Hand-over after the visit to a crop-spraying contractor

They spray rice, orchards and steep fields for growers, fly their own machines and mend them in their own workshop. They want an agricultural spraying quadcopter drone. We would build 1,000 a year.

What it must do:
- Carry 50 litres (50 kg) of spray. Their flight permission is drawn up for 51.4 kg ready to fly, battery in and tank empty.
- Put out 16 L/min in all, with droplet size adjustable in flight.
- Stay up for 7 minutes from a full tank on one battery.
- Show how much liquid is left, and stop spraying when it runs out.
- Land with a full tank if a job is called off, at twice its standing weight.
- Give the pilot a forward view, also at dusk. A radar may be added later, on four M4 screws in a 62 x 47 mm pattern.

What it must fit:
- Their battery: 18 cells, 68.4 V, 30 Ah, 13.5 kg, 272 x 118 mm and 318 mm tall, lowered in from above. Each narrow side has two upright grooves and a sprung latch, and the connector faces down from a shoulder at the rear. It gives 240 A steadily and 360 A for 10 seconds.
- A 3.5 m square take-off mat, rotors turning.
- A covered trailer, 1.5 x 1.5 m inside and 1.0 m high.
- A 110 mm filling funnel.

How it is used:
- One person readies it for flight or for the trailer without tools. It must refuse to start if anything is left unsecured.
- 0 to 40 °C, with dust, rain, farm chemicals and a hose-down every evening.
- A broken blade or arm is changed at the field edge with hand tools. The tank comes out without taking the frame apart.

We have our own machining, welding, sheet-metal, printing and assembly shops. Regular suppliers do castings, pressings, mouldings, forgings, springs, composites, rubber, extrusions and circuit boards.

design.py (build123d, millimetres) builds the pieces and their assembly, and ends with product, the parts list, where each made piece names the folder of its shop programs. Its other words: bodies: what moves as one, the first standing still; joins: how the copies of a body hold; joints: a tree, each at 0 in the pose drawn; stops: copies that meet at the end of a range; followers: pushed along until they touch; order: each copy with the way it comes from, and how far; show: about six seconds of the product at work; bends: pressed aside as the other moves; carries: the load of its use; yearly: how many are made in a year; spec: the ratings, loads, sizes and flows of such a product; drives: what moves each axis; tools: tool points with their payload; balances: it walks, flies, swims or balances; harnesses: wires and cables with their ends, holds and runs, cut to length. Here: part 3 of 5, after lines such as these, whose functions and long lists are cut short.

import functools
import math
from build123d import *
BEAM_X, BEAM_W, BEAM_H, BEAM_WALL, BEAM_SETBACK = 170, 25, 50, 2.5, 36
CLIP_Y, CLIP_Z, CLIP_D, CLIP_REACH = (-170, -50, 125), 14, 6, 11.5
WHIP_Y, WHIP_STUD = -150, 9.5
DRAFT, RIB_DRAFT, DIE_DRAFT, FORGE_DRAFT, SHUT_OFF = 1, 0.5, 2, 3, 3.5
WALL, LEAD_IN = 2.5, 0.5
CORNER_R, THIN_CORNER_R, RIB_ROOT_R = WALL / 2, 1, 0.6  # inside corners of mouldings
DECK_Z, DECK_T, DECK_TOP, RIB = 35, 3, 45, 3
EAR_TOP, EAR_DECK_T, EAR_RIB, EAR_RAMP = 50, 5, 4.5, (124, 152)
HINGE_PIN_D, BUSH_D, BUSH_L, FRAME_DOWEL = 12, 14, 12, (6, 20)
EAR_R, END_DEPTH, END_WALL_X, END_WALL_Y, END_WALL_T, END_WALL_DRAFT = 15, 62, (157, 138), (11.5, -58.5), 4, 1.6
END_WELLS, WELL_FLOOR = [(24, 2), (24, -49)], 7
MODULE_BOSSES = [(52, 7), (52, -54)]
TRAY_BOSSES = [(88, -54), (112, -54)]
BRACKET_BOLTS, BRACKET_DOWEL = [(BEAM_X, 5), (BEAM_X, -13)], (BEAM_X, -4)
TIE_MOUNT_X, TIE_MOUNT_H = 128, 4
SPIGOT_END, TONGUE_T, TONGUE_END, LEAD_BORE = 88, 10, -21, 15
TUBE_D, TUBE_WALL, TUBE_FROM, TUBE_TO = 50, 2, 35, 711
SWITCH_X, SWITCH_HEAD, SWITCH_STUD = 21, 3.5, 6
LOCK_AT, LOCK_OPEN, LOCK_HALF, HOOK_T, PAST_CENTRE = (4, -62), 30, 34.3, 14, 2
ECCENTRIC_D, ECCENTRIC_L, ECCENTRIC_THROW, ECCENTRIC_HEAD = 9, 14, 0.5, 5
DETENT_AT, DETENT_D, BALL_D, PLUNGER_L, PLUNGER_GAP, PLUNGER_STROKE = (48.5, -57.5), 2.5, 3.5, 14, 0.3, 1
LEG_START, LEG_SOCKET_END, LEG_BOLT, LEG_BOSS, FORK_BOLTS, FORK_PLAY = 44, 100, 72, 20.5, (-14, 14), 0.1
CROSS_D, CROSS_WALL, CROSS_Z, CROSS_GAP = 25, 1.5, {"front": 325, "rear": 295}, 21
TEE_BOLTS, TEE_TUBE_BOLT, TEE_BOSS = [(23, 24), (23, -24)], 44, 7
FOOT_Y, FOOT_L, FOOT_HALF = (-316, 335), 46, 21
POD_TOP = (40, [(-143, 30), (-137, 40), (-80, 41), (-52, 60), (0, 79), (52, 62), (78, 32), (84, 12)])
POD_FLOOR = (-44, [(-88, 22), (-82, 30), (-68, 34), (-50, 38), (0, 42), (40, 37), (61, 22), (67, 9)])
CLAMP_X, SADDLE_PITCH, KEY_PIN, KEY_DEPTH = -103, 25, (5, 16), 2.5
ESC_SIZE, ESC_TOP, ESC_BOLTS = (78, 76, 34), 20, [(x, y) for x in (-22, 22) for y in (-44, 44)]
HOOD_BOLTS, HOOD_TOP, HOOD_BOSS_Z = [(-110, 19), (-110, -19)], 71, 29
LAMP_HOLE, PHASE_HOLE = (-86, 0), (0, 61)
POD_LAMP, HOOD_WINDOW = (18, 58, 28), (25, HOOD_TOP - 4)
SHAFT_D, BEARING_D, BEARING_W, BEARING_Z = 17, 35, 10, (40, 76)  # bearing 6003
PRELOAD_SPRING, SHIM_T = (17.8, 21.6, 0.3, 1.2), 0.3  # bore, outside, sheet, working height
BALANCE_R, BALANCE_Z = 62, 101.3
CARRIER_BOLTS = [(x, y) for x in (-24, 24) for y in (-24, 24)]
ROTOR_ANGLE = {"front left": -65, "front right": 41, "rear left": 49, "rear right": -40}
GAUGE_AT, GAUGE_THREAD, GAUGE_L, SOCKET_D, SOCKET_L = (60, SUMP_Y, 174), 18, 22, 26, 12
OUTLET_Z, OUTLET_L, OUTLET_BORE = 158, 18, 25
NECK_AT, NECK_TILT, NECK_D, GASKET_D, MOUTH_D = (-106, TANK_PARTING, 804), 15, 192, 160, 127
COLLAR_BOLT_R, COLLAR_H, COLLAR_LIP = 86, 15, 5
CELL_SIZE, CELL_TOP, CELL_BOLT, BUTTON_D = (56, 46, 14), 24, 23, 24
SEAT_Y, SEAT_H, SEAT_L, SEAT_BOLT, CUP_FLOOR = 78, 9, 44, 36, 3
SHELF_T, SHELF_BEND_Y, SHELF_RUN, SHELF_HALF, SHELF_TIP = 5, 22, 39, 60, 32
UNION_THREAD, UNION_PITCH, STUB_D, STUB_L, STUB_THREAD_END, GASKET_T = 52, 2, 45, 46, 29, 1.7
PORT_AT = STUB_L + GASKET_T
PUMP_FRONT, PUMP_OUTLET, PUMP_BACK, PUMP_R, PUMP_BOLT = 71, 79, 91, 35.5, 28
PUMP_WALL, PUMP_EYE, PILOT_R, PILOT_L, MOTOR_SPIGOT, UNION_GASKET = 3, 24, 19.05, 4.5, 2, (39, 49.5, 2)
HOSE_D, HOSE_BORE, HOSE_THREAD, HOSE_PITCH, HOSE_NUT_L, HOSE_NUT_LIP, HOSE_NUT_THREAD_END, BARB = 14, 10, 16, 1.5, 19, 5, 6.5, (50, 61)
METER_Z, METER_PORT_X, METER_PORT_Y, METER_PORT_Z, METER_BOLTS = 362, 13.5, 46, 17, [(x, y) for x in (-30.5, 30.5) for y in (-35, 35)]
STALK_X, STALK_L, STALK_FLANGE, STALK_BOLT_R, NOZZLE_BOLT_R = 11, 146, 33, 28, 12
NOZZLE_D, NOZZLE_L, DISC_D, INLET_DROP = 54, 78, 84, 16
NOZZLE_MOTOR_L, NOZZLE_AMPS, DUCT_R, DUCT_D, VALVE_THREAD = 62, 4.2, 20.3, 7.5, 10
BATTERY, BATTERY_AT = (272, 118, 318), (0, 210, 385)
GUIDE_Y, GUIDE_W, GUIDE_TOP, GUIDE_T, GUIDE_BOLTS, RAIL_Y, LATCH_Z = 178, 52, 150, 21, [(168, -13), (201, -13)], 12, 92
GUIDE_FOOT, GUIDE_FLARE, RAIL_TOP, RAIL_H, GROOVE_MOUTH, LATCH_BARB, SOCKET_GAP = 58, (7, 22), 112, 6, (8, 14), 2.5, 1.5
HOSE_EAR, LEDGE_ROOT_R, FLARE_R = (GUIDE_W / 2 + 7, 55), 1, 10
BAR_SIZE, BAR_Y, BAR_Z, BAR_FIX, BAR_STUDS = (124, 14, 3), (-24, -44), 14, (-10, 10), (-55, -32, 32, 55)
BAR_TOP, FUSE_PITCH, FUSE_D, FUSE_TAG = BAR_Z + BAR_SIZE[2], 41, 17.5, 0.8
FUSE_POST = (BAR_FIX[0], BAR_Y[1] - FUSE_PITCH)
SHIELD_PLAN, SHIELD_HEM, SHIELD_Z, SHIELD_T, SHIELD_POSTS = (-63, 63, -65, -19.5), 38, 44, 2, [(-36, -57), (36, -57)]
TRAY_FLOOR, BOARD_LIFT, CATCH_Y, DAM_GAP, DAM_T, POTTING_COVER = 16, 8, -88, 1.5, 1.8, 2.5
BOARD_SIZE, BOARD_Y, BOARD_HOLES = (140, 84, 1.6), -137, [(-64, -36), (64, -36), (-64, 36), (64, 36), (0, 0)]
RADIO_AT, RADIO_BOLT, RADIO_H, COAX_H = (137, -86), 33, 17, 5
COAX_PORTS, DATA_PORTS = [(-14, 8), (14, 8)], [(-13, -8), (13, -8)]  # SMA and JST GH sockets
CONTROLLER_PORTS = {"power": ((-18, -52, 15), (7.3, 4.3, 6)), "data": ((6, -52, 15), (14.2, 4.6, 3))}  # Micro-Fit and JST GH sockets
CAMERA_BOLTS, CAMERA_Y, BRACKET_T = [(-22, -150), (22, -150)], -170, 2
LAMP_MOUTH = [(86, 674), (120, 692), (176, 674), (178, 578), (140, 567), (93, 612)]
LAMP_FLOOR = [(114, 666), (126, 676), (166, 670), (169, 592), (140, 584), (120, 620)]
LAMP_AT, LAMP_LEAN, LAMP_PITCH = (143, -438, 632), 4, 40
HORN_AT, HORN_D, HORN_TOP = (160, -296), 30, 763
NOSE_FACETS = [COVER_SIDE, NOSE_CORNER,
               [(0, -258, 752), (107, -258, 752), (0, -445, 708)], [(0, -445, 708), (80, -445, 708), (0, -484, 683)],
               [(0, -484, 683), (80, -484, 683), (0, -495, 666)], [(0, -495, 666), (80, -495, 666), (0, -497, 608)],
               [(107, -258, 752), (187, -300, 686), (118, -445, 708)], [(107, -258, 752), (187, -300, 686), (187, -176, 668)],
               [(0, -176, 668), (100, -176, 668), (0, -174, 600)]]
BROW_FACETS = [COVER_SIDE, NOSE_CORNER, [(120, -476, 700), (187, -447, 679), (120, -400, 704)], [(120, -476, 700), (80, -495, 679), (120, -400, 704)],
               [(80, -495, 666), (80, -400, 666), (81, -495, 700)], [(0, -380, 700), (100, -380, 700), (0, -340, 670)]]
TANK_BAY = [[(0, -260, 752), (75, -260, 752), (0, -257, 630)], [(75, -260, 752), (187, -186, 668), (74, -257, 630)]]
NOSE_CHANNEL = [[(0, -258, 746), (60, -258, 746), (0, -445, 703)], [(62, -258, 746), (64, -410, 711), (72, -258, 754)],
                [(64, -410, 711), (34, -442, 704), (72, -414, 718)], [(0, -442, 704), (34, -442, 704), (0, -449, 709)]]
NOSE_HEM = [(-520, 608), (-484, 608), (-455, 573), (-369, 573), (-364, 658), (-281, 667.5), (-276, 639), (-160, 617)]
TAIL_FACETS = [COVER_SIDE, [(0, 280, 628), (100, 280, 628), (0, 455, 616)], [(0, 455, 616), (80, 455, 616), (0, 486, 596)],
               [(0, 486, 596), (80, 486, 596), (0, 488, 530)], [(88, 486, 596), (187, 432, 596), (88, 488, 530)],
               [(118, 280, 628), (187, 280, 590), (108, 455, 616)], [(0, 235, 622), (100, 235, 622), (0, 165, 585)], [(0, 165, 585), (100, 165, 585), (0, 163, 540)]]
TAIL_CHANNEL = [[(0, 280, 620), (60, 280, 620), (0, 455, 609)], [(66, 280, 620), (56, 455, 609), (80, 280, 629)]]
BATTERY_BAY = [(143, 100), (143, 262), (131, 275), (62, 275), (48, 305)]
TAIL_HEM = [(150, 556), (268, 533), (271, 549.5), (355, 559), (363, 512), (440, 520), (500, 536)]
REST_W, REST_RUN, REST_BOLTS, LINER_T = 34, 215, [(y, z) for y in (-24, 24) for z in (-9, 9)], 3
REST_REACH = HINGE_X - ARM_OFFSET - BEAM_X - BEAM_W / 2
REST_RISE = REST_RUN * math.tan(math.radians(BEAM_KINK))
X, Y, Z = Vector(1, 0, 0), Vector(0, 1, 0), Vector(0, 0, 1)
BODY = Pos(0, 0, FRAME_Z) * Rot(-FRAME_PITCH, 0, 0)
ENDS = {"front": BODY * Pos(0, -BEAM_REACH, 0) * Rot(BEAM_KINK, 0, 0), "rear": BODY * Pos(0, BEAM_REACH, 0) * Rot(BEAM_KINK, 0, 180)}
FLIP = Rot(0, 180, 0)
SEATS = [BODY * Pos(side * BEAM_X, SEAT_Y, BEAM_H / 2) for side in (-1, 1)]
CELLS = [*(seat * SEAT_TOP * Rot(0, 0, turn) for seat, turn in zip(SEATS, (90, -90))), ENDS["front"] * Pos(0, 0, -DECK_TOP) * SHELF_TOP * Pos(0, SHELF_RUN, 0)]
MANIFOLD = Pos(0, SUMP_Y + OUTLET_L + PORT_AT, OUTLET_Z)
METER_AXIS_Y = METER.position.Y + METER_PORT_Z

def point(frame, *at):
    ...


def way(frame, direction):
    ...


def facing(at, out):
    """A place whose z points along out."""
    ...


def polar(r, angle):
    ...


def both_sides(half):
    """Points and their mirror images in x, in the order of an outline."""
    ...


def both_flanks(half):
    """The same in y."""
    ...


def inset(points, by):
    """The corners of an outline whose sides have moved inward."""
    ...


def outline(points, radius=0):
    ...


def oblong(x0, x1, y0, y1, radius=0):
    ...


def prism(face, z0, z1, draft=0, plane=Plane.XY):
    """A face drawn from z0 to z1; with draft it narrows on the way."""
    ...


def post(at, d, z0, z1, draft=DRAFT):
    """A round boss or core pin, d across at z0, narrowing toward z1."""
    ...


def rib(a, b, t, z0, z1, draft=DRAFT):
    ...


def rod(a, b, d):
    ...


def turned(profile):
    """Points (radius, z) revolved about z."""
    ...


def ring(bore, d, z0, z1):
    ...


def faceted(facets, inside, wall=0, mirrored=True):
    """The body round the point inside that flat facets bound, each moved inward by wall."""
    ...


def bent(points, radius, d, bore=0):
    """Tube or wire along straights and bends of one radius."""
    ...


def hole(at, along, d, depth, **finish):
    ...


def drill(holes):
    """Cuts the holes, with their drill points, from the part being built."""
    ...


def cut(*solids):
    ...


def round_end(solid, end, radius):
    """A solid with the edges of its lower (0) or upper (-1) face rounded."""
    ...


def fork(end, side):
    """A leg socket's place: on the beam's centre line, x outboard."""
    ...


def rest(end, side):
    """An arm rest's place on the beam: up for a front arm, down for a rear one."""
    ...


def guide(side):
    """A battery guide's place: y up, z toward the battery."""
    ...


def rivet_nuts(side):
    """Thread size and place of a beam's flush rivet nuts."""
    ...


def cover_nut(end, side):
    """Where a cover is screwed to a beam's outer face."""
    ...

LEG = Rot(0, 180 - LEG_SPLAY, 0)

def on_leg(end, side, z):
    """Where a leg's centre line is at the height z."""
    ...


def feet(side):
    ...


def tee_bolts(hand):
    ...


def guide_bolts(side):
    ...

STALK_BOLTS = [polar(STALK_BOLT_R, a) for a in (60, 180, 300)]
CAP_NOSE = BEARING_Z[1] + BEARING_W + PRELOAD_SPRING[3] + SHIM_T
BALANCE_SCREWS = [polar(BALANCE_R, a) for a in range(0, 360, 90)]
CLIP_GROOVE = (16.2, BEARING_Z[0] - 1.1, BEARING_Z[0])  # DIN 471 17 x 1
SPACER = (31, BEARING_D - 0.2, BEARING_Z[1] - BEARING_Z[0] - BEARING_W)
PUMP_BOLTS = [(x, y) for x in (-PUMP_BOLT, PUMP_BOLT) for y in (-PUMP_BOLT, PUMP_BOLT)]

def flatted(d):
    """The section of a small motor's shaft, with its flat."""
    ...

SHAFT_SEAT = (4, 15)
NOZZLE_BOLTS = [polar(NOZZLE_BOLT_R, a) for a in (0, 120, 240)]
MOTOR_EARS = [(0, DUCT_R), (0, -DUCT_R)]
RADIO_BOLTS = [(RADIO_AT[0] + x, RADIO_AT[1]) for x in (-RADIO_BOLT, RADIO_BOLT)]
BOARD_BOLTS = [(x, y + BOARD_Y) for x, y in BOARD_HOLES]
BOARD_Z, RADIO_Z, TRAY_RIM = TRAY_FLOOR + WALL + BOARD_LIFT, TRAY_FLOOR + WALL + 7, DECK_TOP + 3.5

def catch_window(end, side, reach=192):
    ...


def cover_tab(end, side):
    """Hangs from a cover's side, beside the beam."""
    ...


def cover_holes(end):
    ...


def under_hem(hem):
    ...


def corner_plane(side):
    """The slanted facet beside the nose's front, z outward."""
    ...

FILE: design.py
def on_corner(points, side):
    """Points (x, z) of the front view, in that facet's own coordinates."""
    plane = corner_plane(side)
    spots = [Vector(side * x, 0, z) for x, z in points]
    return [tuple(plane.to_local_coords(p + Y * ((plane.origin - p).dot(plane.z_dir) / plane.z_dir.Y)))[:2] for p in spots]


@functools.cache
def nose_body(wall=0):
    """The nose's outside, running on below its hem; with wall, the room inside."""
    with BuildPart() as body:
        add(faceted(NOSE_FACETS, (0, -350, 650), wall))
        brow = faceted(BROW_FACETS, (140, -420, 650), wall, mirrored=False) & faceted(NOSE_FACETS[5:6] + NOSE_FACETS[-1:], (0, -350, 650), wall)
        add([brow, brow.mirror(Plane.YZ)])
        r, top, bevel = HORN_D / 2 - wall, HORN_TOP - wall, 2 - wall / 3
        horn = turned([(0, 660), (r + 7, 660), (r + 6, 700), (r + 2, 716), (r, top - bevel), (r - bevel, top), (0, top)])
        add([Pos(at) * horn for at in both_sides([HORN_AT])])
        cut(faceted(TANK_BAY, (0, -100, 640), -wall), faceted(NOSE_CHANNEL, (0, -300, 800), -wall))
    return body.solid()


def cover_room(body):
    """The room inside a cover, its corners rounded."""
    return body(WALL + CORNER_R).solid().offset_3d([], CORNER_R)


def lamp_notch(side, reach=520):
    a, b, c, d, _, f = inset(LAMP_MOUTH, -WALL - 0.2)
    return prism(outline([(side * x, z) for x, z in (a, b, c, d, (d[0] + 2, 500), (a[0] - 3, 500))]), 425, reach, plane=Plane.XZ)


def nose_cover_moulding():
    with BuildPart() as cover:
        add(nose_body(-CORNER_R).offset_3d([], -CORNER_R))  # hollow creases and the horns' roots are rounded
        cut(under_hem(NOSE_HEM))
        cut(cover_room(nose_body))
        cut(*(lamp_notch(side) for side in (1, -1)), *(catch_window("front", side) for side in (1, -1)))
        add([cover_tab("front", side) for side in (1, -1)])
    return cover.part


def make_nose_cover():
    with BuildPart() as cover:
        add(nose_cover_moulding())
        drill(cover_holes("front"))
    return cover.part


def headlamp_place(side):
    return Pos(side * LAMP_AT[0], *LAMP_AT[1:]) * Rot(90, 0, side * LAMP_LEAN)


def lamp_funnel(side, wall=0):
    mouth = corner_plane(side) * outline(on_corner(inset(LAMP_MOUTH, -wall), side))
    floor = Plane.XZ.offset(-LAMP_AT[1] - wall) * outline([(side * x, z) for x, z in inset(LAMP_FLOOR, -wall)])
    return Solid.make_loft([mouth.outer_wire(), floor.outer_wire()], ruled=True)


def make_lamp_surround(side):
    """The six-sided recess round a headlamp, welded into the cover: a piece of its own"""
    plane, funnel = corner_plane(side), lamp_funnel(side)
    recess = funnel.fillet(CORNER_R, funnel.edges().filter_by(lambda edge: not plane.contains(edge.center(), 0.01)))
    with BuildPart() as surround:
        add(lamp_funnel(side, WALL))
        add(prism(outline(on_corner(inset(LAMP_MOUTH, -5.5), side)), 0, 2, 32, plane))
        cut(recess, Solid.extrude(recess.faces().sort_by(Axis(plane.origin, plane.z_dir))[-1], Y * -4))
        cut(*(headlamp_place(side) * post((0, y), d, 1, -4, 0) for y, d in ((0, 9), (-LAMP_PITCH / 2, 3.4), (LAMP_PITCH / 2, 3.4))))
    return surround.part


@functools.cache
def tail_body(wall=0):
    return faceted(TAIL_FACETS, (0, 350, 560), wall) - faceted(TAIL_CHANNEL, (0, 350, 700), -wall)


def tail_cover_moulding():
    with BuildPart() as cover:
        add(tail_body())
        cut(under_hem([(100, TAIL_HEM[0][1]), *TAIL_HEM, (560, TAIL_HEM[-1][1])]))
        cut(cover_room(tail_body))
        cut(prism(outline(both_sides(BATTERY_BAY)), 640, 530, DRAFT), *(catch_window("rear", side) for side in (1, -1)))
        add([cover_tab("rear", side) for side in (1, -1)])
    return cover.part


def make_tail_cover():
    with BuildPart() as cover:
        add(tail_cover_moulding())
        drill(cover_holes("rear"))
    return cover.part


CAMERA_PLATE = Pos(0, CAMERA_Y - 2 * BRACKET_T, TRAY_FLOOR - 2 * BRACKET_T) * Rot(90, 0, 0)
PLATE_EARS, PLATE_BOLTS = [(x, y) for x in (-31, 31) for y in (-13, -60)], [(-12, -58), (12, -58)]


def camera_plate_plan():
    """The four ears take an obstacle radar, which this kit lacks."""
    with BuildSketch() as plan:
        add(oblong(-29, 29, -72, 0))
        with Locations(PLATE_EARS):
            Circle(7)
            Circle(2.25, mode=Mode.SUBTRACT)
        with Locations(PLATE_BOLTS):
            Circle(1.7, mode=Mode.SUBTRACT)
    return plan.face()


def camera_foot_plan():
    with BuildSketch() as plan:
        add(oblong(-29, 29, CAMERA_Y, CAMERA_Y + 30))
        with Locations(CAMERA_BOLTS):
            Circle(2.25, mode=Mode.SUBTRACT)
    return plan.face()


def make_camera_bracket():
    with BuildPart() as bracket:
        add(prism(camera_foot_plan(), TRAY_FLOOR, TRAY_FLOOR - BRACKET_T))
        revolve(bracket.faces().sort_by(Axis.Y)[0], Axis((0, CAMERA_Y, TRAY_FLOOR - 2 * BRACKET_T), X), 90)
        add(CAMERA_PLATE * prism(camera_plate_plan(), 0, -BRACKET_T))
    return bracket.part


def bus_bar_plan():
    with BuildSketch() as plan:
        RectangleRounded(*BAR_SIZE[:2], 2)
        with Locations([(x, 0) for x in BAR_FIX]):
            Circle(2.75, mode=Mode.SUBTRACT)
    return plan.face()


BAR_HOLES = [hole((x, 0, BAR_SIZE[2]), -Z, 6.4, BAR_SIZE[2] + 1) for x in BAR_STUDS]


def make_bus_bar():
    with BuildPart() as bar:
        extrude(bus_bar_plan(), BAR_SIZE[2], Z)
        drill(BAR_HOLES)
    return bar.part


def make_bar_shield():
    """A roof over the bus bars, under the edge of the battery bay."""
    x0, x1, y0, y1 = SHIELD_PLAN
    with BuildPart() as shield:
        add(round_end(prism(oblong(*SHIELD_PLAN, 4), SHIELD_HEM, SHIELD_Z + SHIELD_T, DRAFT), -1, 1.5 * SHIELD_T))
        cut(round_end(prism(oblong(x0 + SHIELD_T, x1 - SHIELD_T, y0 + SHIELD_T, y1 - SHIELD_T, 2), SHIELD_HEM, SHIELD_Z, DRAFT), -1, SHIELD_T / 2))
        cut(*(post(at, 4.5, SHIELD_Z, SHIELD_Z + SHIELD_T, 0) for at in SHIELD_POSTS))
    return shield.part


def make_board():
    """The bare main board and spray board share one outline."""
    with BuildPart() as board:
        with BuildSketch():
            Rectangle(*BOARD_SIZE[:2])
            with Locations(BOARD_HOLES):
                Circle(1.6, mode=Mode.SUBTRACT)
        extrude(amount=BOARD_SIZE[2])
    return board.part


# ---------------------------------------------------------------- bought parts

CAP_HEAD, BUTTON_HEAD, KEY = {3: 5.5, 4: 7, 5: 8.5, 6: 10}, {3: 5.7, 4: 7.6, 5: 9.5}, {3: 2, 4: 2.5, 5: 3, 6: 5}
LOCK_NUT = {4: (7, 3.2, 5), 5: (8, 4.7, 6.2), 6: (10, 5.2, 7), 10: (16, 8.4, 11.4)}


def hexagon(across_flats):
    return outline([polar(across_flats / math.sqrt(3), a) for a in range(0, 360, 60)])


def shank(d, length):
    return [(0, -length), (0.38 * d, -length), (d / 2, 0.12 * d - length), (d / 2, 0)]


def make_cap_screw(d, length):
    with BuildPart() as screw:
        add(turned([*shank(d, length), (CAP_HEAD[d] / 2, 0), (CAP_HEAD[d] / 2, 0.9 * d), (CAP_HEAD[d] / 2 - 0.08 * d, d), (0, d)]))
        cut(prism(hexagon(d - 1 if d > 3 else 2.5), d, 0.45 * d))
    return screw.part


def make_button_screw(d, length):
    r = BUTTON_HEAD[d] / 2
    with BuildPart() as screw:
        add(turned([*shank(d, length), (r, 0), (r, 0.08 * d), (0.8 * r, 0.33 * d), (0.42 * r, 0.55 * d), (0, 0.55 * d)]))
        cut(prism(hexagon(KEY[d]), d, 0.2 * d))
    return screw.part


def make_tapping_screw(d, length):
    with BuildPart() as screw:
        add(turned([(0, -length), (0.1 * d, -length), (d / 2, 0.8 * d - length), (d / 2, 0), (0.95 * d, 0), (0.95 * d, 0.48 * d), (0.63 * d, 0.83 * d), (0, 0.83 * d)]))
        for turn in (0, 90):
            cut(rib(polar(-0.45 * d, turn), polar(0.45 * d, turn), 0.2 * d, d, 0.38 * d, 0))
    return screw.part


def make_shoulder_screw(length):
    with BuildPart() as screw:
        add(turned([(0, -13), (3.2, -13), (4, -12.2), (4, -2.8), (3.1, -2.8), (3.1, 0), (4.985, 0), (4.985, length), (8, length), (8, length + 6.3), (7.3, length + 7),
                    (0, length + 7)]))
        cut(prism(hexagon(5), length + 7, length + 3))
    return screw.part


def make_lock_nut(d):
    flats, body, height = LOCK_NUT[d]
    with BuildPart() as nut:
        add([prism(hexagon(flats), 0, body), post((0, 0), 0.94 * flats, body, height, 17)])
        cut(post((0, 0), d, 0, height, 0))
    return nut.part


RIVET_NUT_BULGE = 1.2

def make_rivet_nut(d, spacer=0, wall=BEAM_WALL, closed=False):
    """As set in a wall: flush, or with a head that stands proud as a spacer."""
    r, grip, length = d / 2 + 1, wall + RIVET_NUT_BULGE, wall + d + 2
    head = [(r + 1.5, spacer), (r + 1.5, 0), (r, 0)] if spacer else [(r + 0.75, 0), (r, -0.75)]
    end = [(r, -length - 2), (0, -length - 2), (0, -length - 1), (d / 2, -length - 1)] if closed else [(r, -length), (d / 2, -length)]
    return turned([(d / 2 + 0.3, spacer), *head, (r, -wall), (r + 1, -wall), (r + 1, -grip), (r, -grip), *end, (d / 2, -grip), (d / 2 + 0.3, -grip)])


def make_clinch_nut():
    return turned([(2.5, -0.9), (3.2, -0.9), (3.2, 0), (4.35, 0), (4.35, 2), (2.5, 2)])


def make_washer(bore, d, t):
    return ring(bore, d, 0, t)


def make_dowel(d, length):
    return turned([(0, 0), (0.4 * d, 0), (d / 2, 0.1 * d), (d / 2, length - 0.1 * d), (0.4 * d, length), (0, length)])


def make_hinge_bush():
    """7 kN at full thrust, of the 18 kN that it bears."""
    bore, r = HINGE_PIN_D / 2 + 0.01, BUSH_D / 2
    return turned([(bore, 1), (10, 1), (10, 0), (r, 0), (r, 1.6 - BUSH_L), (r - 0.2, 1 - BUSH_L), (bore, 1 - BUSH_L)])


def make_hinge_pin():
    """A shoulder screw through both ears and both lugs."""
    r, length = HINGE_PIN_D / 2 - 0.015, 2 * EAR_TOP
    with BuildPart() as pin:
        add(turned([(0, -16), (4, -16), (5, -15), (5, -3), (3.95, -3), (3.95, 0), (r - 0.3, 0), (r, 0.3), (r, length), (9, length), (9, length + 7.2), (8.2, length + 8),
                    (0, length + 8)]))
        cut(prism(hexagon(6), length + 8, length + 3))
    return pin.part


def make_eccentric_bush():
    """Turning a pair of them moves the lock's pivot, and takes up the arm's play."""
    with BuildPart() as bush:
        add([prism(hexagon(12), 0, ECCENTRIC_HEAD), post((0, ECCENTRIC_THROW), ECCENTRIC_D - 0.04, 0, -ECCENTRIC_L, 0)])
        cut(post((0, 0), 6.1, -ECCENTRIC_L, ECCENTRIC_HEAD, 0))
    return bush.part


BALL_Z = HOOK_T / 2 + math.sqrt(BALL_D ** 2 - DETENT_D ** 2) / 2


def make_ball_plunger():
    with BuildPart() as plunger:
        add(post((0, 0), 6, 0, PLUNGER_L, 0))
        cut(post((0, 0), BALL_D + 0.06, 0, BALL_D + 0.05, 0), prism(hexagon(3), PLUNGER_L, PLUNGER_L - 2))
    return plunger.part


def make_plunger_ball():
    return Solid.make_sphere(BALL_D / 2)


def make_bearing_outer_ring():
    with BuildPart() as outer:
        add([ring(29.2, BEARING_D, 0, BEARING_W), ring(22.86, 30, 0.3, BEARING_W - 0.3), ring(21.26, 24, 3.53, BEARING_W - 3.53)])
    return outer.part


def make_bearing_inner_ring():
    with BuildPart() as inner:
        add(ring(SHAFT_D, 22.8, 0, BEARING_W))
        cut(ring(21.2, 24, 3.5, BEARING_W - 3.5))
    return inner.part


def make_preload_spring():
    """Three waves. It lifts the bell until the circlip bears, as the rotor's thrust does."""
    bore, outside, sheet, height = PRELOAD_SPRING
    wave = (height - sheet) / 2
    rims = [Edge.make_spline([(*polar(d / 2, a), wave + polar(wave, 3 * a)[0]) for a in range(0, 360, 10)], periodic=True) for d in (bore, outside)]
    with BuildPart() as spring:
        extrude(Face.make_surface_from_curves(*rims), sheet, Z)
    return spring.part


def make_circlip():
    with BuildPart() as clip:
        with BuildSketch():
            with Locations((0, 0.5)):
                Circle(9.9)
            add(oblong(-5, 5, -11.6, -6, 1))
            Circle(CLIP_GROOVE[0] / 2, mode=Mode.SUBTRACT)
            add(oblong(-1.65, 1.65, -13, 0), mode=Mode.SUBTRACT)
            with Locations((-3.3, -9.6), (3.3, -9.6)):
                Circle(0.85, mode=Mode.SUBTRACT)
        extrude(amount=1, dir=Z)
    return clip.part


def make_snap_ring():
    return Solid.make_torus(STUB_D / 2, 1.25, major_angle=350)


def make_o_ring(bore, cord):
    return Solid.make_torus((bore + cord) / 2, cord / 2)


def make_magnet():
    return post((0, 0), 6, 0, 3, 0)


def make_cable_clip():
    r = CLIP_D / 2 + 1.2
    with BuildPart() as clip:
        add([rod((0, -5, r), (0, 5, r), 2 * r), prism(oblong(0, CLIP_REACH + 5, -5, 5), 0, 2.6)])
        cut(rod((0, -5, r), (0, 5, r), CLIP_D), post((CLIP_REACH, 0), 4.4, 0, 3, 0))
    return clip.part


def make_grommet():
    return turned([(7.2, -4.3), (9.8, -4.3), (9.8, -3), (9, -3), (9, 2), (9.8, 2), (8.5, 3.5), (7.2, 3.5)])


def make_tie_mount():
    with BuildPart() as mount:
        add([prism(oblong(-6.5, 6.5, -6.5, 6.5, 1), 0, 1.5), prism(oblong(-3.5, 3.5, -2, 2), 1.5, TIE_MOUNT_H)])
        cut(prism(oblong(-1.7, 1.7, -3, 3), 1.5, 3))
    return mount.part


def make_lock_switch():
    """Sits in the arm and faces the magnet in the hook: it answers only when the arm is home and the handle is shut."""
    with BuildPart() as switch:
        add([turned([*shank(5, SWITCH_STUD), (0, 0)]), prism(hexagon(8), 0, SWITCH_HEAD)])
    return switch.part


def make_weighing_module():
    w, d, h = CELL_SIZE
    with BuildPart() as module:
        add(prism(oblong(-w / 2, w / 2, -d / 2, d / 2, 4), 0, h))
        add(turned([(0, h), (6, h), (6, CELL_TOP - 5), (BUTTON_D / 2, CELL_TOP - 5), (BUTTON_D / 2, CELL_TOP - 1), (BUTTON_D / 2 - 1, CELL_TOP), (0, CELL_TOP)]))
        cut(ring(28, 30, h - 0.6, h))
        for s in (1, -1):
            cut(prism(oblong(s * (CELL_BOLT - 5), s * w, -6, 6, 3), 4, h), post((s * CELL_BOLT, 0), 4.5, 0, h, 0))
    return module.part


def make_speed_controller():
    l, w, h = ESC_SIZE
    with BuildPart() as controller:
        add(prism(oblong(-l / 2, l / 2, -w / 2, w / 2, 8), ESC_TOP - h, ESC_TOP))
        add([prism(oblong(x - 6, x + 6, y - 8, y + 8, 4), ESC_TOP - 3, ESC_TOP) for x, y in ESC_BOLTS])
        cut(*(post(at, 4.5, 0, ESC_TOP, 0) for at in ESC_BOLTS), *(rib((-30, y), (40, y), 4, ESC_TOP - h, ESC_TOP - h + 7, 0) for y in range(-24, 25, 8)))
    return controller.part


def make_pod_lamp():
    l, w, h = POD_LAMP
    return round_end(prism(oblong(-139.5, l - 139.5, -w / 2, w / 2, 3), POD_TOP[0], POD_TOP[0] + h + 1), -1, THIN_CORNER_R)


def make_motor_shaft():
    """The output shaft of a pump or nozzle motor."""
    with BuildPart() as shaft:
        add([post((0, 0), 8, -20, SHAFT_SEAT[0], 0), prism(flatted(5), *SHAFT_SEAT)])
        cut(post((0, 0), 3, SHAFT_SEAT[1], SHAFT_SEAT[1] - 8, 0))
    return shaft.part


def make_pump_motor():
    with BuildPart() as motor:
        add(turned([(0, -48), (27, -48), (31, -44), (31, -8), (PUMP_R, -6), (PUMP_R, 0), (35.1, 0), (35.1, -1.6), (32.4, -1.6), (32.4, 0), (32, 0), (32, MOTOR_SPIGOT),
                    (4.03, MOTOR_SPIGOT), (4.03, -20), (0, -20)]))
        add([post(at, 9, -4, 0, 0) for at in PUMP_BOLTS])
        add([rib(polar(30, a), polar(PUMP_R, a), 2.5, -7, -42, 0) for a in range(0, 360, 30)])
        cut(*(post(at, 3.8, -4, 0, 0) for at in PUMP_BOLTS))
    return motor.part


def make_nozzle_motor():
    with BuildPart() as motor:
        add([post((0, 0), 30, -NOZZLE_MOTOR_L, 0, 0), prism(oblong(-8, 8, -DUCT_R - 3.5, DUCT_R + 3.5, 5), 0, 2)])
        cut(post((0, 0), 8.06, -20, 2, 0), *(post(at, 3.4, 0, 2, 0) for at in MOTOR_EARS))
    return motor.part


VALVE_BARB = facing((0, 0, 11), (0, 2, 1))


def make_check_valve():
    """Shuts when the pump stops: a full tank stands 0.05 bar above the nozzle."""
    with BuildPart() as valve:
        add([post((0, 0), VALVE_THREAD, -4, 0, 0), prism(hexagon(14), 0, 21), post((0, 0), 17, 21, 28, 0), VALVE_BARB * post((0, 0), 9, 0, 22, 0)])
        cut(post((0, 0), DUCT_D, -4, 14, 0), VALVE_BARB * post((0, 0), 7, 0, 22, 0))
    return valve.part


def make_lid_gasket():
    """As fitted: the collar's lip squeezes its edge."""
    r = GASKET_D / 2
    return turned([(r - 15, 0), (r, 0), (r, WALL - RIB_ROOT_R), (r - RIB_ROOT_R, WALL), (r - COLLAR_LIP, WALL), (r - COLLAR_LIP, 4), (r - 15, 4)])


def make_vent_valve():
    """Lets air in as the tank empties, and no liquid out."""
    return turned([(0, -1.8), (3, -1.6), (7.7, -0.6), (7.7, 0), (1.55, 0), (1.55, WALL), (2.1, WALL), (1.2, WALL + 1.8), (0, WALL + 1.8)])


def make_strainer():
    """A cage; its windows carry the mesh."""
    with BuildPart() as strainer:
        add(ring(31, 34, -PORT_AT, PORT_AT + 4))
        for turn in (0, 90):
            cut(*(rib(polar(-20, turn), polar(20, turn), 19, z, z + 26, 0) for z in (-42, -13, 16)))
    return strainer.part


def make_flow_meter():
    with BuildPart() as meter:
        add(prism(oblong(-42.5, 42.5, -30, 30, 4), 0, 31))
        add([post((x, y), 12, 0, 29, 0) for x in (-39, 39) for y in (-24, 24)])
        add([prism(oblong(x - 4, x + 4, y - 6, y + 6, 2), 0, 3) for x, y in METER_BOLTS])
        for s in (1, -1):
            port = facing((s * METER_PORT_X, 0, METER_PORT_Z), Y)
            add([port * prism(hexagon(22), -METER_PORT_Y + 3, METER_PORT_Y - 3), port * post((0, 0), 20, -METER_PORT_Y, METER_PORT_Y, 0)])
            cut(port * post((0, 0), HOSE_BORE, -50, 36, 0), port * post((0, 0), 8, 36, 50, 0), port * post((0, 0), HOSE_D, -36, -50, 0))
            cut(prism(outline([(s * x, y) for x, y in both_flanks([(15, 24), (24, 24), (37, 9)])], 2), 30, 31))
        cut(prism(oblong(-9, 9, -24, 24, 2), 30, 31), *(post(at, 3.4, 0, 3, 0) for at in METER_BOLTS))
    return meter.part


def make_level_gauge():
    with BuildPart() as gauge:
        add([post((0, 0), GAUGE_THREAD, 0, SOCKET_L + 2, 0), prism(hexagon(19), SOCKET_L + 2, GAUGE_L)])
    return gauge.part


HOSE_STEP = Vector(METER_PORT_X - PUMP_OUTLET, METER_AXIS_Y - MANIFOLD.position.Y)
PUMP_HOSE = [(0, 0, BARB[0]), (0, 0, BARB[1] + 24), (HOSE_STEP.length, 0, METER_Z - OUTLET_Z - METER_PORT_Y - 20), (HOSE_STEP.length, 0, METER_Z - OUTLET_Z - 36)]


def pump_hose_place(side):
    """On a pump's spout, x toward the meter's port."""
    return MANIFOLD * Location(Plane((side * PUMP_OUTLET, 0, 0), x_dir=(side * HOSE_STEP.X, HOSE_STEP.Y, 0), z_dir=Z))


def make_pump_hose():
    return bent(PUMP_HOSE, 28, HOSE_D, HOSE_BORE)


SOCKET_TOP, SOCKET_PLAN, BLADE_SLOTS = 592, (-42, 42, 276, 302), [(x - 1.5, x + 1.5, 281, 297) for x in (-32, -22, -12, 12, 22, 32)]
SOCKET = ENDS["rear"] * Pos(0, 0, DECK_TOP)


def make_battery():
    """It stands on the guides' ledges; its connector housing stays clear of the socket."""
    (w, d, h), here = BATTERY, Pos(BATTERY_AT).inverse()
    rail, seam, (mouth, funnel) = GUIDE_Y - BATTERY_AT[1], h - 38, GROOVE_MOUTH
    corners = [(x, y) for x in (5 - w / 2, w / 2 - 5) for y in (5 - d / 2, d / 2 - 5)]
    groove = outline(both_sides([(mouth, 0), (1.8, funnel), (1.8, RAIL_TOP + 4)]))
    with BuildPart() as battery:
        add(prism(oblong(-w / 2, w / 2, -d / 2, d / 2, 9), 0, h))
        chamfer(battery.edges().group_by(Axis.Z)[-1], 3)
        chamfer(battery.edges().group_by(Axis.Z)[0], LEDGE_ROOT_R)
        add(prism(oblong(-w / 2 - 2, w / 2 + 2, -d / 2 - 2, d / 2 + 2, 9), seam - 8, seam))
        cut(*(prism(oblong(x - 8, x + 8, y - 8, y + 8, 6), seam, h) for x, y in corners))
        add([Pos(x, y, seam) * make_button_screw(4, 4) for x, y in corners])
        add([prism(oblong(x - 14, x + 14, -16, 16, 3), h, h + 10, 10) for x in (-96, 96)])
        cut(*(prism(oblong(x - 9.5, x + 9.5, -11.5, 11.5, 1), h + 9.4, h + 10) for x in (-96, 96)))
        add(prism(outline(both_sides([(50, h + 23), (86, h + 8), (86, h + 3), (49, h + 18)])), -12, 12, plane=Plane.XZ))
        add([prism(outline(both_sides([(50, h + 24), (86, h + 9), (86, h + 5), (49, h + 20)])), y - 1.2, y + 1.2, plane=Plane.XZ) for y in range(-10, 11, 4)])
        cut(prism(oblong(-42, 42, -48, -24, 3), h - 1, h), *(prism(oblong(x - 1, x + 1, -41, -31), h - 1.6, h) for x in range(-30, 7, 12)))
        add(post((28, -36), 14, h - 1, h + 0.5))
        add([here * prism(outline(both_sides([(72, 268), (72, 296), (52, 322)]), 4), 634, 672, 4), here * prism(oblong(*SOCKET_PLAN, 4), SOCKET_TOP + SOCKET_GAP, 634)])
        add([here * prism(oblong(-84, 84, 268, 272, 1), 630, 678), here * prism(oblong(-25, 25, 299, 305, 2), 672, 674)])
        add([here * facing((x, 272, z), Y) * make_button_screw(4, 3) for x in (-78, 78) for z in (637, 671)])
        add([here * prism(oblong(*slot), SOCKET_TOP - 17.5, SOCKET_TOP + SOCKET_GAP) for slot in BLADE_SLOTS])
        for s in (1, -1):
            cut(*(prism(Pos(rail + y, 0) * groove, s * (w / 2 - RAIL_H - 0.5), s * w, plane=Plane.YZ) for y in (-RAIL_Y, RAIL_Y)))
            for recess, depth in ((oblong(-28, 28, seam + 10, seam + 22, 2), 4), (oblong(-22, 22, seam - 110, seam - 8), 3), (oblong(-7, 7, seam - 34, seam - 20), 7)):
                cut(prism(recess, s * (w / 2 - depth), s * w, plane=Plane.YZ))
            barb = [(0, LATCH_Z - 11), (LATCH_BARB, LATCH_Z - 2), (LATCH_BARB, LATCH_Z - 0.1), (0, LATCH_Z - 0.1)]
            add(prism(outline([(s * (w / 2 + x), z) for x, z in barb]), -rail - 7, -rail + 7, plane=Plane.XZ))
    return battery.part


def make_battery_socket():
    here = SOCKET.inverse()
    with BuildPart() as socket:
        add(prism(oblong(-60, 60, -61, 14, 5), 0, 4))
        add(prism(oblong(-43, 43, -14, 13, 4), 4, 9))
        add([here * prism(oblong(*SOCKET_PLAN, 4), 551, SOCKET_TOP), *(prism(oblong(-18, 18, y - 7, y + 7, 2), 4, BAR_Z) for y in BAR_Y)])
        add(rib((-59, sum(BAR_Y) / 2), (59, sum(BAR_Y) / 2), 2.5, 4, BAR_TOP + 3, 0))
        add([rib((FUSE_POST[0], -60), FUSE_POST, 14, 0, 6, 0), post(FUSE_POST, 14, 0, BAR_TOP, 0), *(post(at, 8, 4, SHIELD_Z, 0) for at in SHIELD_POSTS)])
        cut(post(FUSE_POST, 5, 3, BAR_TOP, 0), *(post(at, 4, SHIELD_Z - 10, SHIELD_Z, 0) for at in SHIELD_POSTS))
        cut(*(here * prism(oblong(*slot), SOCKET_TOP - 19, SOCKET_TOP) for slot in BLADE_SLOTS))
        cut(*(post(at, 4.5, 0, 6, 0) for at in both_sides(MODULE_BOSSES)), *(post((x, y), 5, 3, BAR_Z, 0) for x in BAR_FIX for y in BAR_Y))
    return socket.part


def make_feed_fuse():
    with BuildPart() as fuse:
        add([prism(oblong(-6.3, 6.3, -FUSE_PITCH - 6.5, 6.5, 2), 0, FUSE_TAG), rod((0, -8, FUSE_D / 2 - 2), (0, 8 - FUSE_PITCH, FUSE_D / 2 - 2), FUSE_D)])
        cut(*(post((0, y), 5.5, 0, FUSE_TAG, 0) for y in (0, -FUSE_PITCH)))
    return fuse.part


def make_flight_controller():
    with BuildPart() as controller:
        add([prism(oblong(-58, 58, -60, 13, 6), 0, 4), prism(oblong(-45, 45, -52, 11, 5), 4, 28)])
        cut(*(rib((x, -42), (x, 12), 3.5, 23, 28, 0) for x in range(-36, 37, 6)), *(post(at, 4.5, 0, 4, 0) for at in both_sides(MODULE_BOSSES)))
        cut(*(Pos(at) * prism(oblong(-w / 2, w / 2, -h / 2, h / 2), 0, -depth, plane=Plane.XZ) for at, (w, h, depth) in CONTROLLER_PORTS.values()))
    return controller.part


def make_radio_module():
    with BuildPart() as module:
        add([prism(oblong(-27, 27, -16, 16, 3), 0, RADIO_H), prism(oblong(-RADIO_BOLT - 4, RADIO_BOLT + 4, -5, 5, 3), 0, WALL)])
        add([Pos(at) * ring(4.6, 6.3, RADIO_H, RADIO_H + COAX_H) for at in COAX_PORTS])
        cut(*(post((x, 0), 3.2, 0, WALL, 0) for x in (-RADIO_BOLT, RADIO_BOLT)), *(Pos(at) * prism(oblong(-4, 4, -2.3, 2.3), RADIO_H - 3, RADIO_H) for at in DATA_PORTS))
    return module.part


def make_positioning_antenna():
    r = HORN_D / 2 - WALL
    return turned([(0, 0), (r - 2.1, 0), (r - 0.1, -2), (r - 0.1, -42), (0, -42)])


def make_radio_antenna():
    return turned([*shank(5, WHIP_STUD), (7, 0), (7, 22), (5, 24), (5, 34), (6.5, 36), (6, 106), (4, 110), (0, 110)])


def make_camera():
    with BuildPart() as camera:
        add([prism(oblong(-19, 19, -76, -50, 3), -BRACKET_T, -9), prism(oblong(-25, 25, -102, -73, 4), 0, -32)])
        add(facing((0, -93, -10), (0, -0.4, 1)) * turned([(0, 0), (13, 0), (13, 17), (9, 17), (8, 15.5), (0, 16.5)]))
        cut(*(post(at, 3, 0, -9, 0) for at in PLATE_BOLTS))
    return camera.part


def make_headlamp():
    with BuildPart() as lamp:
        with BuildSketch():
            SlotCenterToCenter(LAMP_PITCH, 28, rotation=90)
        extrude(amount=9)
        for y in (-LAMP_PITCH / 2, LAMP_PITCH / 2):
            cut(post((0, y), 17, 7, 9, 0), post((0, y), 3, 0, 6.3, 0))
    return lamp.part


def make_headlamp_lens():
    return turned([(0, 0), (8.5, 0), (8.5, 2), (5, 3.4), (0, 4)])


# ---------------------------------------------------------------- the copies, in their order of assembly

places, bodies = {}, {"frame": []}
joins, joints, stops, followers, drives, bends, order = [], [], [], [], [], [], []
named, tie_mounts = {}, {}
SIDES = {"left": -1, "right": 1}
HERE = Location()


def copy(piece, place, body="frame"):
    places.setdefault(piece, []).append(place)
    name = f"{piece}-{len(places[piece])}"
    bodies.setdefault(body, []).append(name)
    return name


def step(steps, names, direction=None, travel=60, **how):
    steps.append({"put": list(names), **({"from": direction.normalized(), "travel": travel} if direction is not None else {}), **how})


def put(steps, piece, place, direction=None, travel=60, body="frame", **how):
    """One copy, which comes in from a direction of its own frame."""
    name = copy(piece, place, body)
    step(steps, [name], None if direction is None else way(place, direction), travel, **how)
    return name


def several(steps, piece, frame, spots, out, travel=30, body="frame"):
    """Like copies, such as screws, at points of a frame; all come in from the direction out."""
    names = [copy(piece, frame * facing(at, out), body) for at in spots]
    step(steps, names, way(frame, out), travel)
    return names


def group(steps, name, own, direction=None, travel=60):
    steps.append({"group": name, "steps": own})
    step(steps, ["@" + name], direction, travel)


def level(spots, z):
    return [(x, y, z) for x, y in spots]


def hinge(name, on, moves, frame, at=(0, 0, 0), axis=Z, **more):
    joints.append({"name": name, "type": "hinge", "on": on, "moves": moves, "at": point(frame, *at), "axis": way(frame, axis), **more})


def stick_tie_mount(steps, key, place, on):
    tie_mounts[key] = put(steps, "Tie mount", place, Z, 15), place
    joins.append([tie_mounts[key][0], on, "glue"])


def build_end_frame(end):
    steps, frame = [], ENDS[end]
    halves = {"lower": [], "upper": []}
    for (half, own), place in zip(halves.items(), (frame * FLIP, frame)):
        named[end, half] = put(own, "End frame half", place)
        for s in (1,) if end == "front" else (1, -1):
            wall = place * Pos(s * TIE_MOUNT_X, END_WALL_Y[1] + END_WALL_T / 2, DECK_Z) * Rot(-90 - END_WALL_DRAFT, 0, 0)
            stick_tie_mount(own, (end, half, s), wall * Pos(0, 24, 0), named[end, half])
    steps.extend(halves["lower"])
    for s in (1, -1):
        place = frame * Pos(s * BEAM_X, 0, 0)
        own = []
        bracket = named[end, s, "bracket"] = put(own, f"{end.title()} beam bracket", place)
        # The dowels line up the two halves' hinge bores, and take the shear between deck and bracket
        for out in (Z, -Z):
            joins.append([put(own, "Frame dowel", place * facing(Y * BRACKET_DOWEL[1] + out * (DECK_Z - TONGUE_T), out), Z, 25), bracket, "press"])
        group(steps, f"{bracket} with dowels", own, way(frame, Z))
    group(steps, f"{end} upper half", halves["upper"], way(frame, Z))
    for half, place in (("upper", frame), ("lower", frame * FLIP)):
        several(steps, "Cap screw M5x16", place, level(END_WELLS, WELL_FLOOR), Z, 60)
        several(steps, "Cap screw M5x25", place, level(both_sides(BRACKET_BOLTS), EAR_TOP), Z)
    return steps


def build_frame():
    group(order, "front end frame", build_end_frame("front"))
    for hand, side in SIDES.items():
        steps = []
        beam = put(steps, f"{hand.title()} beam", BODY * Pos(side * BEAM_X, 0, 0))
        nuts = [*((f"Rivet nut M{d}", place) for d, place in rivet_nuts(side)), *((f"{end.title()} cover nut", cover_nut(end, side)) for end in ENDS)]
        joins.extend([put(steps, nut, place, Z, 15), beam, "crimp"] for nut, place in nuts)
        group(order, f"{hand} beam", steps, way(BODY, Y), 70)
    group(order, "rear end frame", build_end_frame("rear"), way(BODY, Y), 70)


def build_landing_gear():
    cheek = BEAM_W / 2 + FORK_PLAY + 4.5
    for hand, side in SIDES.items():
        steps = []
        named[side, "skid"] = put(steps, f"{hand.title()} skid", HERE)
        for end in ENDS:
            leg = fork(end, side) * LEG
            put(steps, "Leg socket", fork(end, side), way(LEG, -Z), 70)
            several(steps, "Cap screw M5x50", leg, [(0, LEG_BOSS, LEG_BOLT)], Y, 60)
            several(steps, "Lock nut M5", leg, [(0, -LEG_BOSS, LEG_BOLT)], -Y)
        for foot in feet(side):
            put(steps, "Foot", foot, -Z, 40)
            several(steps, "Cap screw M4x50", foot, [(FOOT_HALF * side, 0, 0)], X * side, 55)
            several(steps, "Lock nut M4", foot, [(-FOOT_HALF * side, 0, 0)], X * -side)
        group(order, f"{hand} skid", steps, -Z, 100)
        for end in ENDS:
            several(order, "Button screw M5x45", fork(end, side), [(-cheek, 0, z) for z in FORK_BOLTS], -X, 50)
            several(order, "Lock nut M5", fork(end, side), [(cheek, 0, z) for z in FORK_BOLTS], X)
    for end in ENDS:
        up, centre = way(fork(end, 1), Z), on_leg(end, 1, CROSS_Z[end])
        middle = Location(Plane((0, centre.Y, centre.Z), x_dir=X, z_dir=X.cross(up)))
        tees = {side: middle * Pos(side * centre.X, 0, 0) * Rot(0, 0, 90 + 90 * side) for side in SIDES.values()}
        for side, tee in tees.items():
            put(order, "Tee clamp A" if side > 0 else "Tee clamp B", tee * Rot(180, 0, 0), Z, 40)
        named[end, "cross tube"] = put(order, f"{end.title()} cross tube", middle, Z, 40)
        for side, tee in tees.items():
            put(order, "Tee clamp B" if side > 0 else "Tee clamp A", tee, Z, 40)
            for screw, spots, z in (("Button screw M4x20", tee_bolts(-side), TEE_BOSS), ("Button screw M4x40", [(TEE_TUBE_BOLT, 0)], 17)):
                several(order, screw, tee, level(spots, z), Z, 45)
                several(order, "Lock nut M4", tee, level(spots, -z), -Z)


def build_fittings():
    for (hand, side), seat, cell in zip(SIDES.items(), SEATS, CELLS):
        for end in ENDS:
            place = rest(end, side)
            bracket = put(order, "Arm rest", place, X)
            several(order, "Button screw M4x12", place, [(4.3, y, z) for y, z in REST_BOLTS], X)
            named[end, side, "liner"] = put(order, "Rest liner", place * Pos(REST_REACH, 0, REST_RISE), Y, 40)
            joins.append([named[end, side, "liner"], bracket, "glue"])
        put(order, "Weighing seat", seat, Z)
        several(order, "Button screw M4x12", seat, [(0, y, 3) for y in (-SEAT_BOLT, SEAT_BOLT)], Z)
        put(order, "Weighing module", cell, Z)
        several(order, "Cap screw M4x10", cell, [(x, 0, 4) for x in (-CELL_BOLT, CELL_BOLT)], Z)
        channel = put(order, f"{hand.title()} battery guide", guide(side), Z)
        stick_tie_mount(order, hand, guide(side) * Pos(-12 * side, GUIDE_TOP, 0) * Rot(DRAFT - 90, 0, 0) * Pos(0, (GUIDE_FLARE[0] - GUIDE_T) / 2, 0), channel)
        several(order, "Cap screw M5x16", guide(side), level(guide_bolts(side), 4), Z, 40)
        for y in CLIP_Y:
            clip = BODY * Location(Plane((side * (BEAM_X - BEAM_W / 2), y, CLIP_Z), x_dir=-Z, z_dir=X * -side))
            named[side, y] = put(order, "Cable clip", clip, Z)
            several(order, "Button screw M4x12", clip, [(CLIP_REACH, 0, 2.6)], Z)
        named[hand, "whip"], = several(order, "Radio antenna", BODY, [(side * BEAM_X, WHIP_Y, -BEAM_H / 2)], -Z)
    put(order, "Weighing shelf", ENDS["front"] * Pos(0, 0, -DECK_TOP), -Z)
    several(order, "Cap screw M4x16", ENDS["front"], level(both_sides(MODULE_BOSSES), -DECK_TOP - SHELF_T), -Z)
    put(order, "Weighing module", CELLS[2], Z, 120)
    several(order, "Cap screw M4x16", CELLS[2], [(x, 0, 4) for x in (-CELL_BOLT, CELL_BOLT)], Z)
    several(order, "Lock nut M4", CELLS[2], [(x, 0, -SHELF_T) for x in (-CELL_BOLT, CELL_BOLT)], -Z)


def build_electrics():
    nose = ENDS["front"]
    for frame in ENDS.values():
        put(order, "Tray", frame, Z)
        several(order, "Cap screw M4x12", frame, level(both_sides(TRAY_BOSSES), TRAY_RIM), Z)
    put(order, "Camera bracket", nose, -Z)
    # In the tail the same screws only stop the tray's holes
    for frame, under in zip(ENDS.values(), (BRACKET_T, 0)):
        several(order, "Button screw M4x10", frame, level(CAMERA_BOLTS, TRAY_FLOOR + WALL), Z, 50)
        several(order, "Lock nut M4", frame, level(CAMERA_BOLTS, TRAY_FLOOR - under), -Z)
    put(order, "Camera", nose * CAMERA_PLATE, -Y)
    several(order, "Button screw M3x8", nose * CAMERA_PLATE, level(PLATE_BOLTS, 0), Z)
    for frame, board, unit in zip(ENDS.values(), ("Main board", "Spray board"), ("Flight controller", "Battery socket")):
        put(order, board, frame * Pos(0, BOARD_Y, BOARD_Z), Z)
        several(order, "Tapping screw 2.9x9.5", frame, level(BOARD_BOLTS, BOARD_Z + BOARD_SIZE[2]), Z, 40)
        put(order, f"{board} potting", frame, in_place="poured")
        put(order, unit, frame * Pos(0, 0, DECK_TOP), Z)
        several(order, "Cap screw M4x12", frame, level(both_sides(MODULE_BOSSES), DECK_TOP + 4), Z)
    for module, (x, y) in zip(("Positioning module", "Receiver"), both_sides([RADIO_AT])):
        put(order, module, nose * Pos(x, y, RADIO_Z), Z)
    several(order, "Tapping screw 2.9x9.5", nose, level(both_sides(RADIO_BOLTS), RADIO_Z + WALL), Z, 40)
    for y, lean in zip(BAR_Y, (-0.15, 0)):
        bar = SOCKET * Pos(0, y, BAR_Z)
        steps = []
        strip = put(steps, "Bus bar", bar)
        joins.extend([nut, strip, "press"] for nut in several(steps, "Clinch nut M5", bar, [(x, 0, 0) for x in BAR_STUDS], -Z, 10))
        group(order, f"{strip} with nuts", steps, way(bar, Vector(0, lean, 1)))
    tap = (FUSE_POST[0], BAR_Y[1])
    put(order, "Feed fuse", SOCKET * Pos(*tap, BAR_TOP), Z)
    for screw, places_x, more in (("Button screw M5x12", BAR_FIX, [FUSE_POST]), ("Button screw M5x8", BAR_STUDS, [])):
        spots = [*((x, y) for x in places_x for y in BAR_Y), *more]
        screws = several(order, screw, SOCKET, [(*at, BAR_TOP + FUSE_TAG * (at in (tap, FUSE_POST))) for at in spots], Z)
        named.update(zip([("stud", *at) for at in spots], screws))


def build_motor(name, pod):
    steps, bell, arm, rotor = [], [], f"{name} arm", f"{name} rotor"
    carrier = put(steps, "Stator carrier", pod, body=arm)
    for z in BEARING_Z[::-1]:
        outer, inner = copy("Bearing outer ring", pod * Pos(0, 0, z), arm), copy("Bearing inner ring", pod * Pos(0, 0, z), rotor)
        step(steps, [outer, inner], way(pod, -Z))
        joins.append([outer, carrier, "press"])
        if z == BEARING_Z[1]:
            put(steps, "Bearing spacer", pod * Pos(0, 0, z - SPACER[2]), -Z, body=arm)
    stator = named[name, "stator"] = put(steps, "Stator", pod, Z, body=arm)
    spun = pod * Rot(0, 0, rotor_turn(name, pod))
    cap = put(bell, "Bell cap", spun, body=rotor)
    magnets = put(bell, "Magnet ring", spun, -Z, body=rotor)
    shaft = put(bell, "Rotor shaft", spun, Z, 80, rotor)
    several(bell, "Button screw M3x6", spun, level(BALANCE_SCREWS, BALANCE_Z), Z, body=rotor)
    put(steps, "Preload spring", spun * Pos(0, 0, BEARING_Z[1] + BEARING_W), Z, 30, rotor)
    put(steps, "Shim ring", spun * Pos(0, 0, CAP_NOSE - SHIM_T), Z, 30, rotor)
    group(steps, f"{name} bell", bell, way(pod, Z), 80)
    put(steps, "Shaft circlip", spun * Pos(0, 0, BEARING_Z[0] - 1), -Z, 15, rotor)
    joins.extend([[stator, carrier, "glue"], [magnets, cap, "glue"], [shaft, cap, "press"]])
    hinge(rotor, arm, rotor, pod, axis=Z * rotor_hand(name))
    drives.append({"joint": rotor, "by": [stator, magnets], "rated": 18, "peak": 42, "speed": 2300 * 6})
    return steps


def rotor_hand(name):
    return 1 if name in ("front left", "rear right") else -1


def rotor_turn(name, pod):
    outward = way(pod, X)
    return ROTOR_ANGLE[name] - math.degrees(math.atan2(outward.Y, outward.X))


def build_pod(name, pod):
    steps, arm = [], f"{name} arm"
    named[name, "mount"] = put(steps, "Motor mount", pod, body=arm)
    joins.append([put(steps, "Key pin", pod * Pos(CLAMP_X, 0, TUBE_D / 2 - KEY_DEPTH), Z, 30, arm), named[name, "mount"], "press"])
    group(steps, f"{name} motor", build_motor(name, pod), way(pod, Z))
    several(steps, "Cap screw M5x12", pod, level(CARRIER_BOLTS, POD_TOP[0] - 3), -Z, body=arm)
    joins.append([put(steps, "Grommet", pod * Pos(*PHASE_HOLE, POD_TOP[0]), -Z, 30, arm), named[name, "mount"], "press"])
    named[name, "controller"] = put(steps, "Speed controller", pod, -Z, body=arm)
    several(steps, "Cap screw M4x12", pod, level(ESC_BOLTS, ESC_TOP - 3), -Z, 50, arm)
    named[name, "lamp"] = put(steps, "Pod lamp", pod, Z, body=arm)
    joins.append([named[name, "lamp"], put(steps, "Lamp hood", pod, Z, body=arm), "glue"])
    several(steps, "Cap screw M4x12", pod, level(HOOD_BOLTS, POD_TOP[0] + 3), Z, 50, arm)
    return steps


def fit_small_motor(steps, kind, wheel, frame, on, body, rating):
    """A pump or nozzle motor, with the wheel that a screw holds on its flatted shaft."""
    motor, shaft = copy(f"{kind} motor", frame, on), copy(f"{kind} motor shaft", frame, body)
    hinge(body, on, body, frame)
    drives.append({"joint": body, "by": [motor, shaft], **rating})
    named[body, "motor"] = motor
    rest_of_it = []
    put(rest_of_it, wheel, frame, Z, 30, body)
    put(rest_of_it, "Washer M3", frame * Pos(0, 0, SHAFT_SEAT[1]), Z, 30, body)
    put(rest_of_it, "Button screw M3x6", frame * Pos(0, 0, SHAFT_SEAT[1] + 0.5), Z, 30, body)
    step(steps, [motor, shaft], way(frame, Z) if steps else None, 70)
    return rest_of_it

def build_nozzle(steps, hand, pod):
    arm = f"rear {hand} arm"
    stalk = pod * Pos(STALK_X, 0, POD_FLOOR[0])
    housing = stalk * Pos(0, 0, -STALK_L) * Rot(0, 0, -120 * SIDES[hand])
    face = housing * Pos(0, 0, -NOZZLE_L) * Rot(180, 0, 0)
    put(steps, "Nozzle stalk", stalk, -Z, body=arm)
    several(steps, "Button screw M4x12", stalk, level(STALK_BOLTS, -3.5), -Z, body=arm)
    several(steps, "Lock nut M4", stalk, level(STALK_BOLTS, 2), Z, 90, arm)
    put(steps, "Nozzle housing", housing, -Z, body=arm)
    several(steps, "Button screw M3x8", stalk, level(NOZZLE_BOLTS, 3 - STALK_L), Z, 220, arm)
    disc = fit_small_motor(steps, "Nozzle", "Spray disc", face, arm, f"{hand} disc", {"rated": 0.25, "peak": 0.35, "speed": 15000 * 6})
    several(steps, "Button screw M3x8", face, level(MOTOR_EARS, 2), Z, body=arm)
    steps.extend(disc)
    named[hand, "inlet"] = housing * Location(Plane((-NOZZLE_D / 2, 0, -INLET_DROP), x_dir=-Y, z_dir=-X))
    named[hand, "valve"] = put(steps, "Check valve", named[hand, "inlet"], Z, 30, arm)
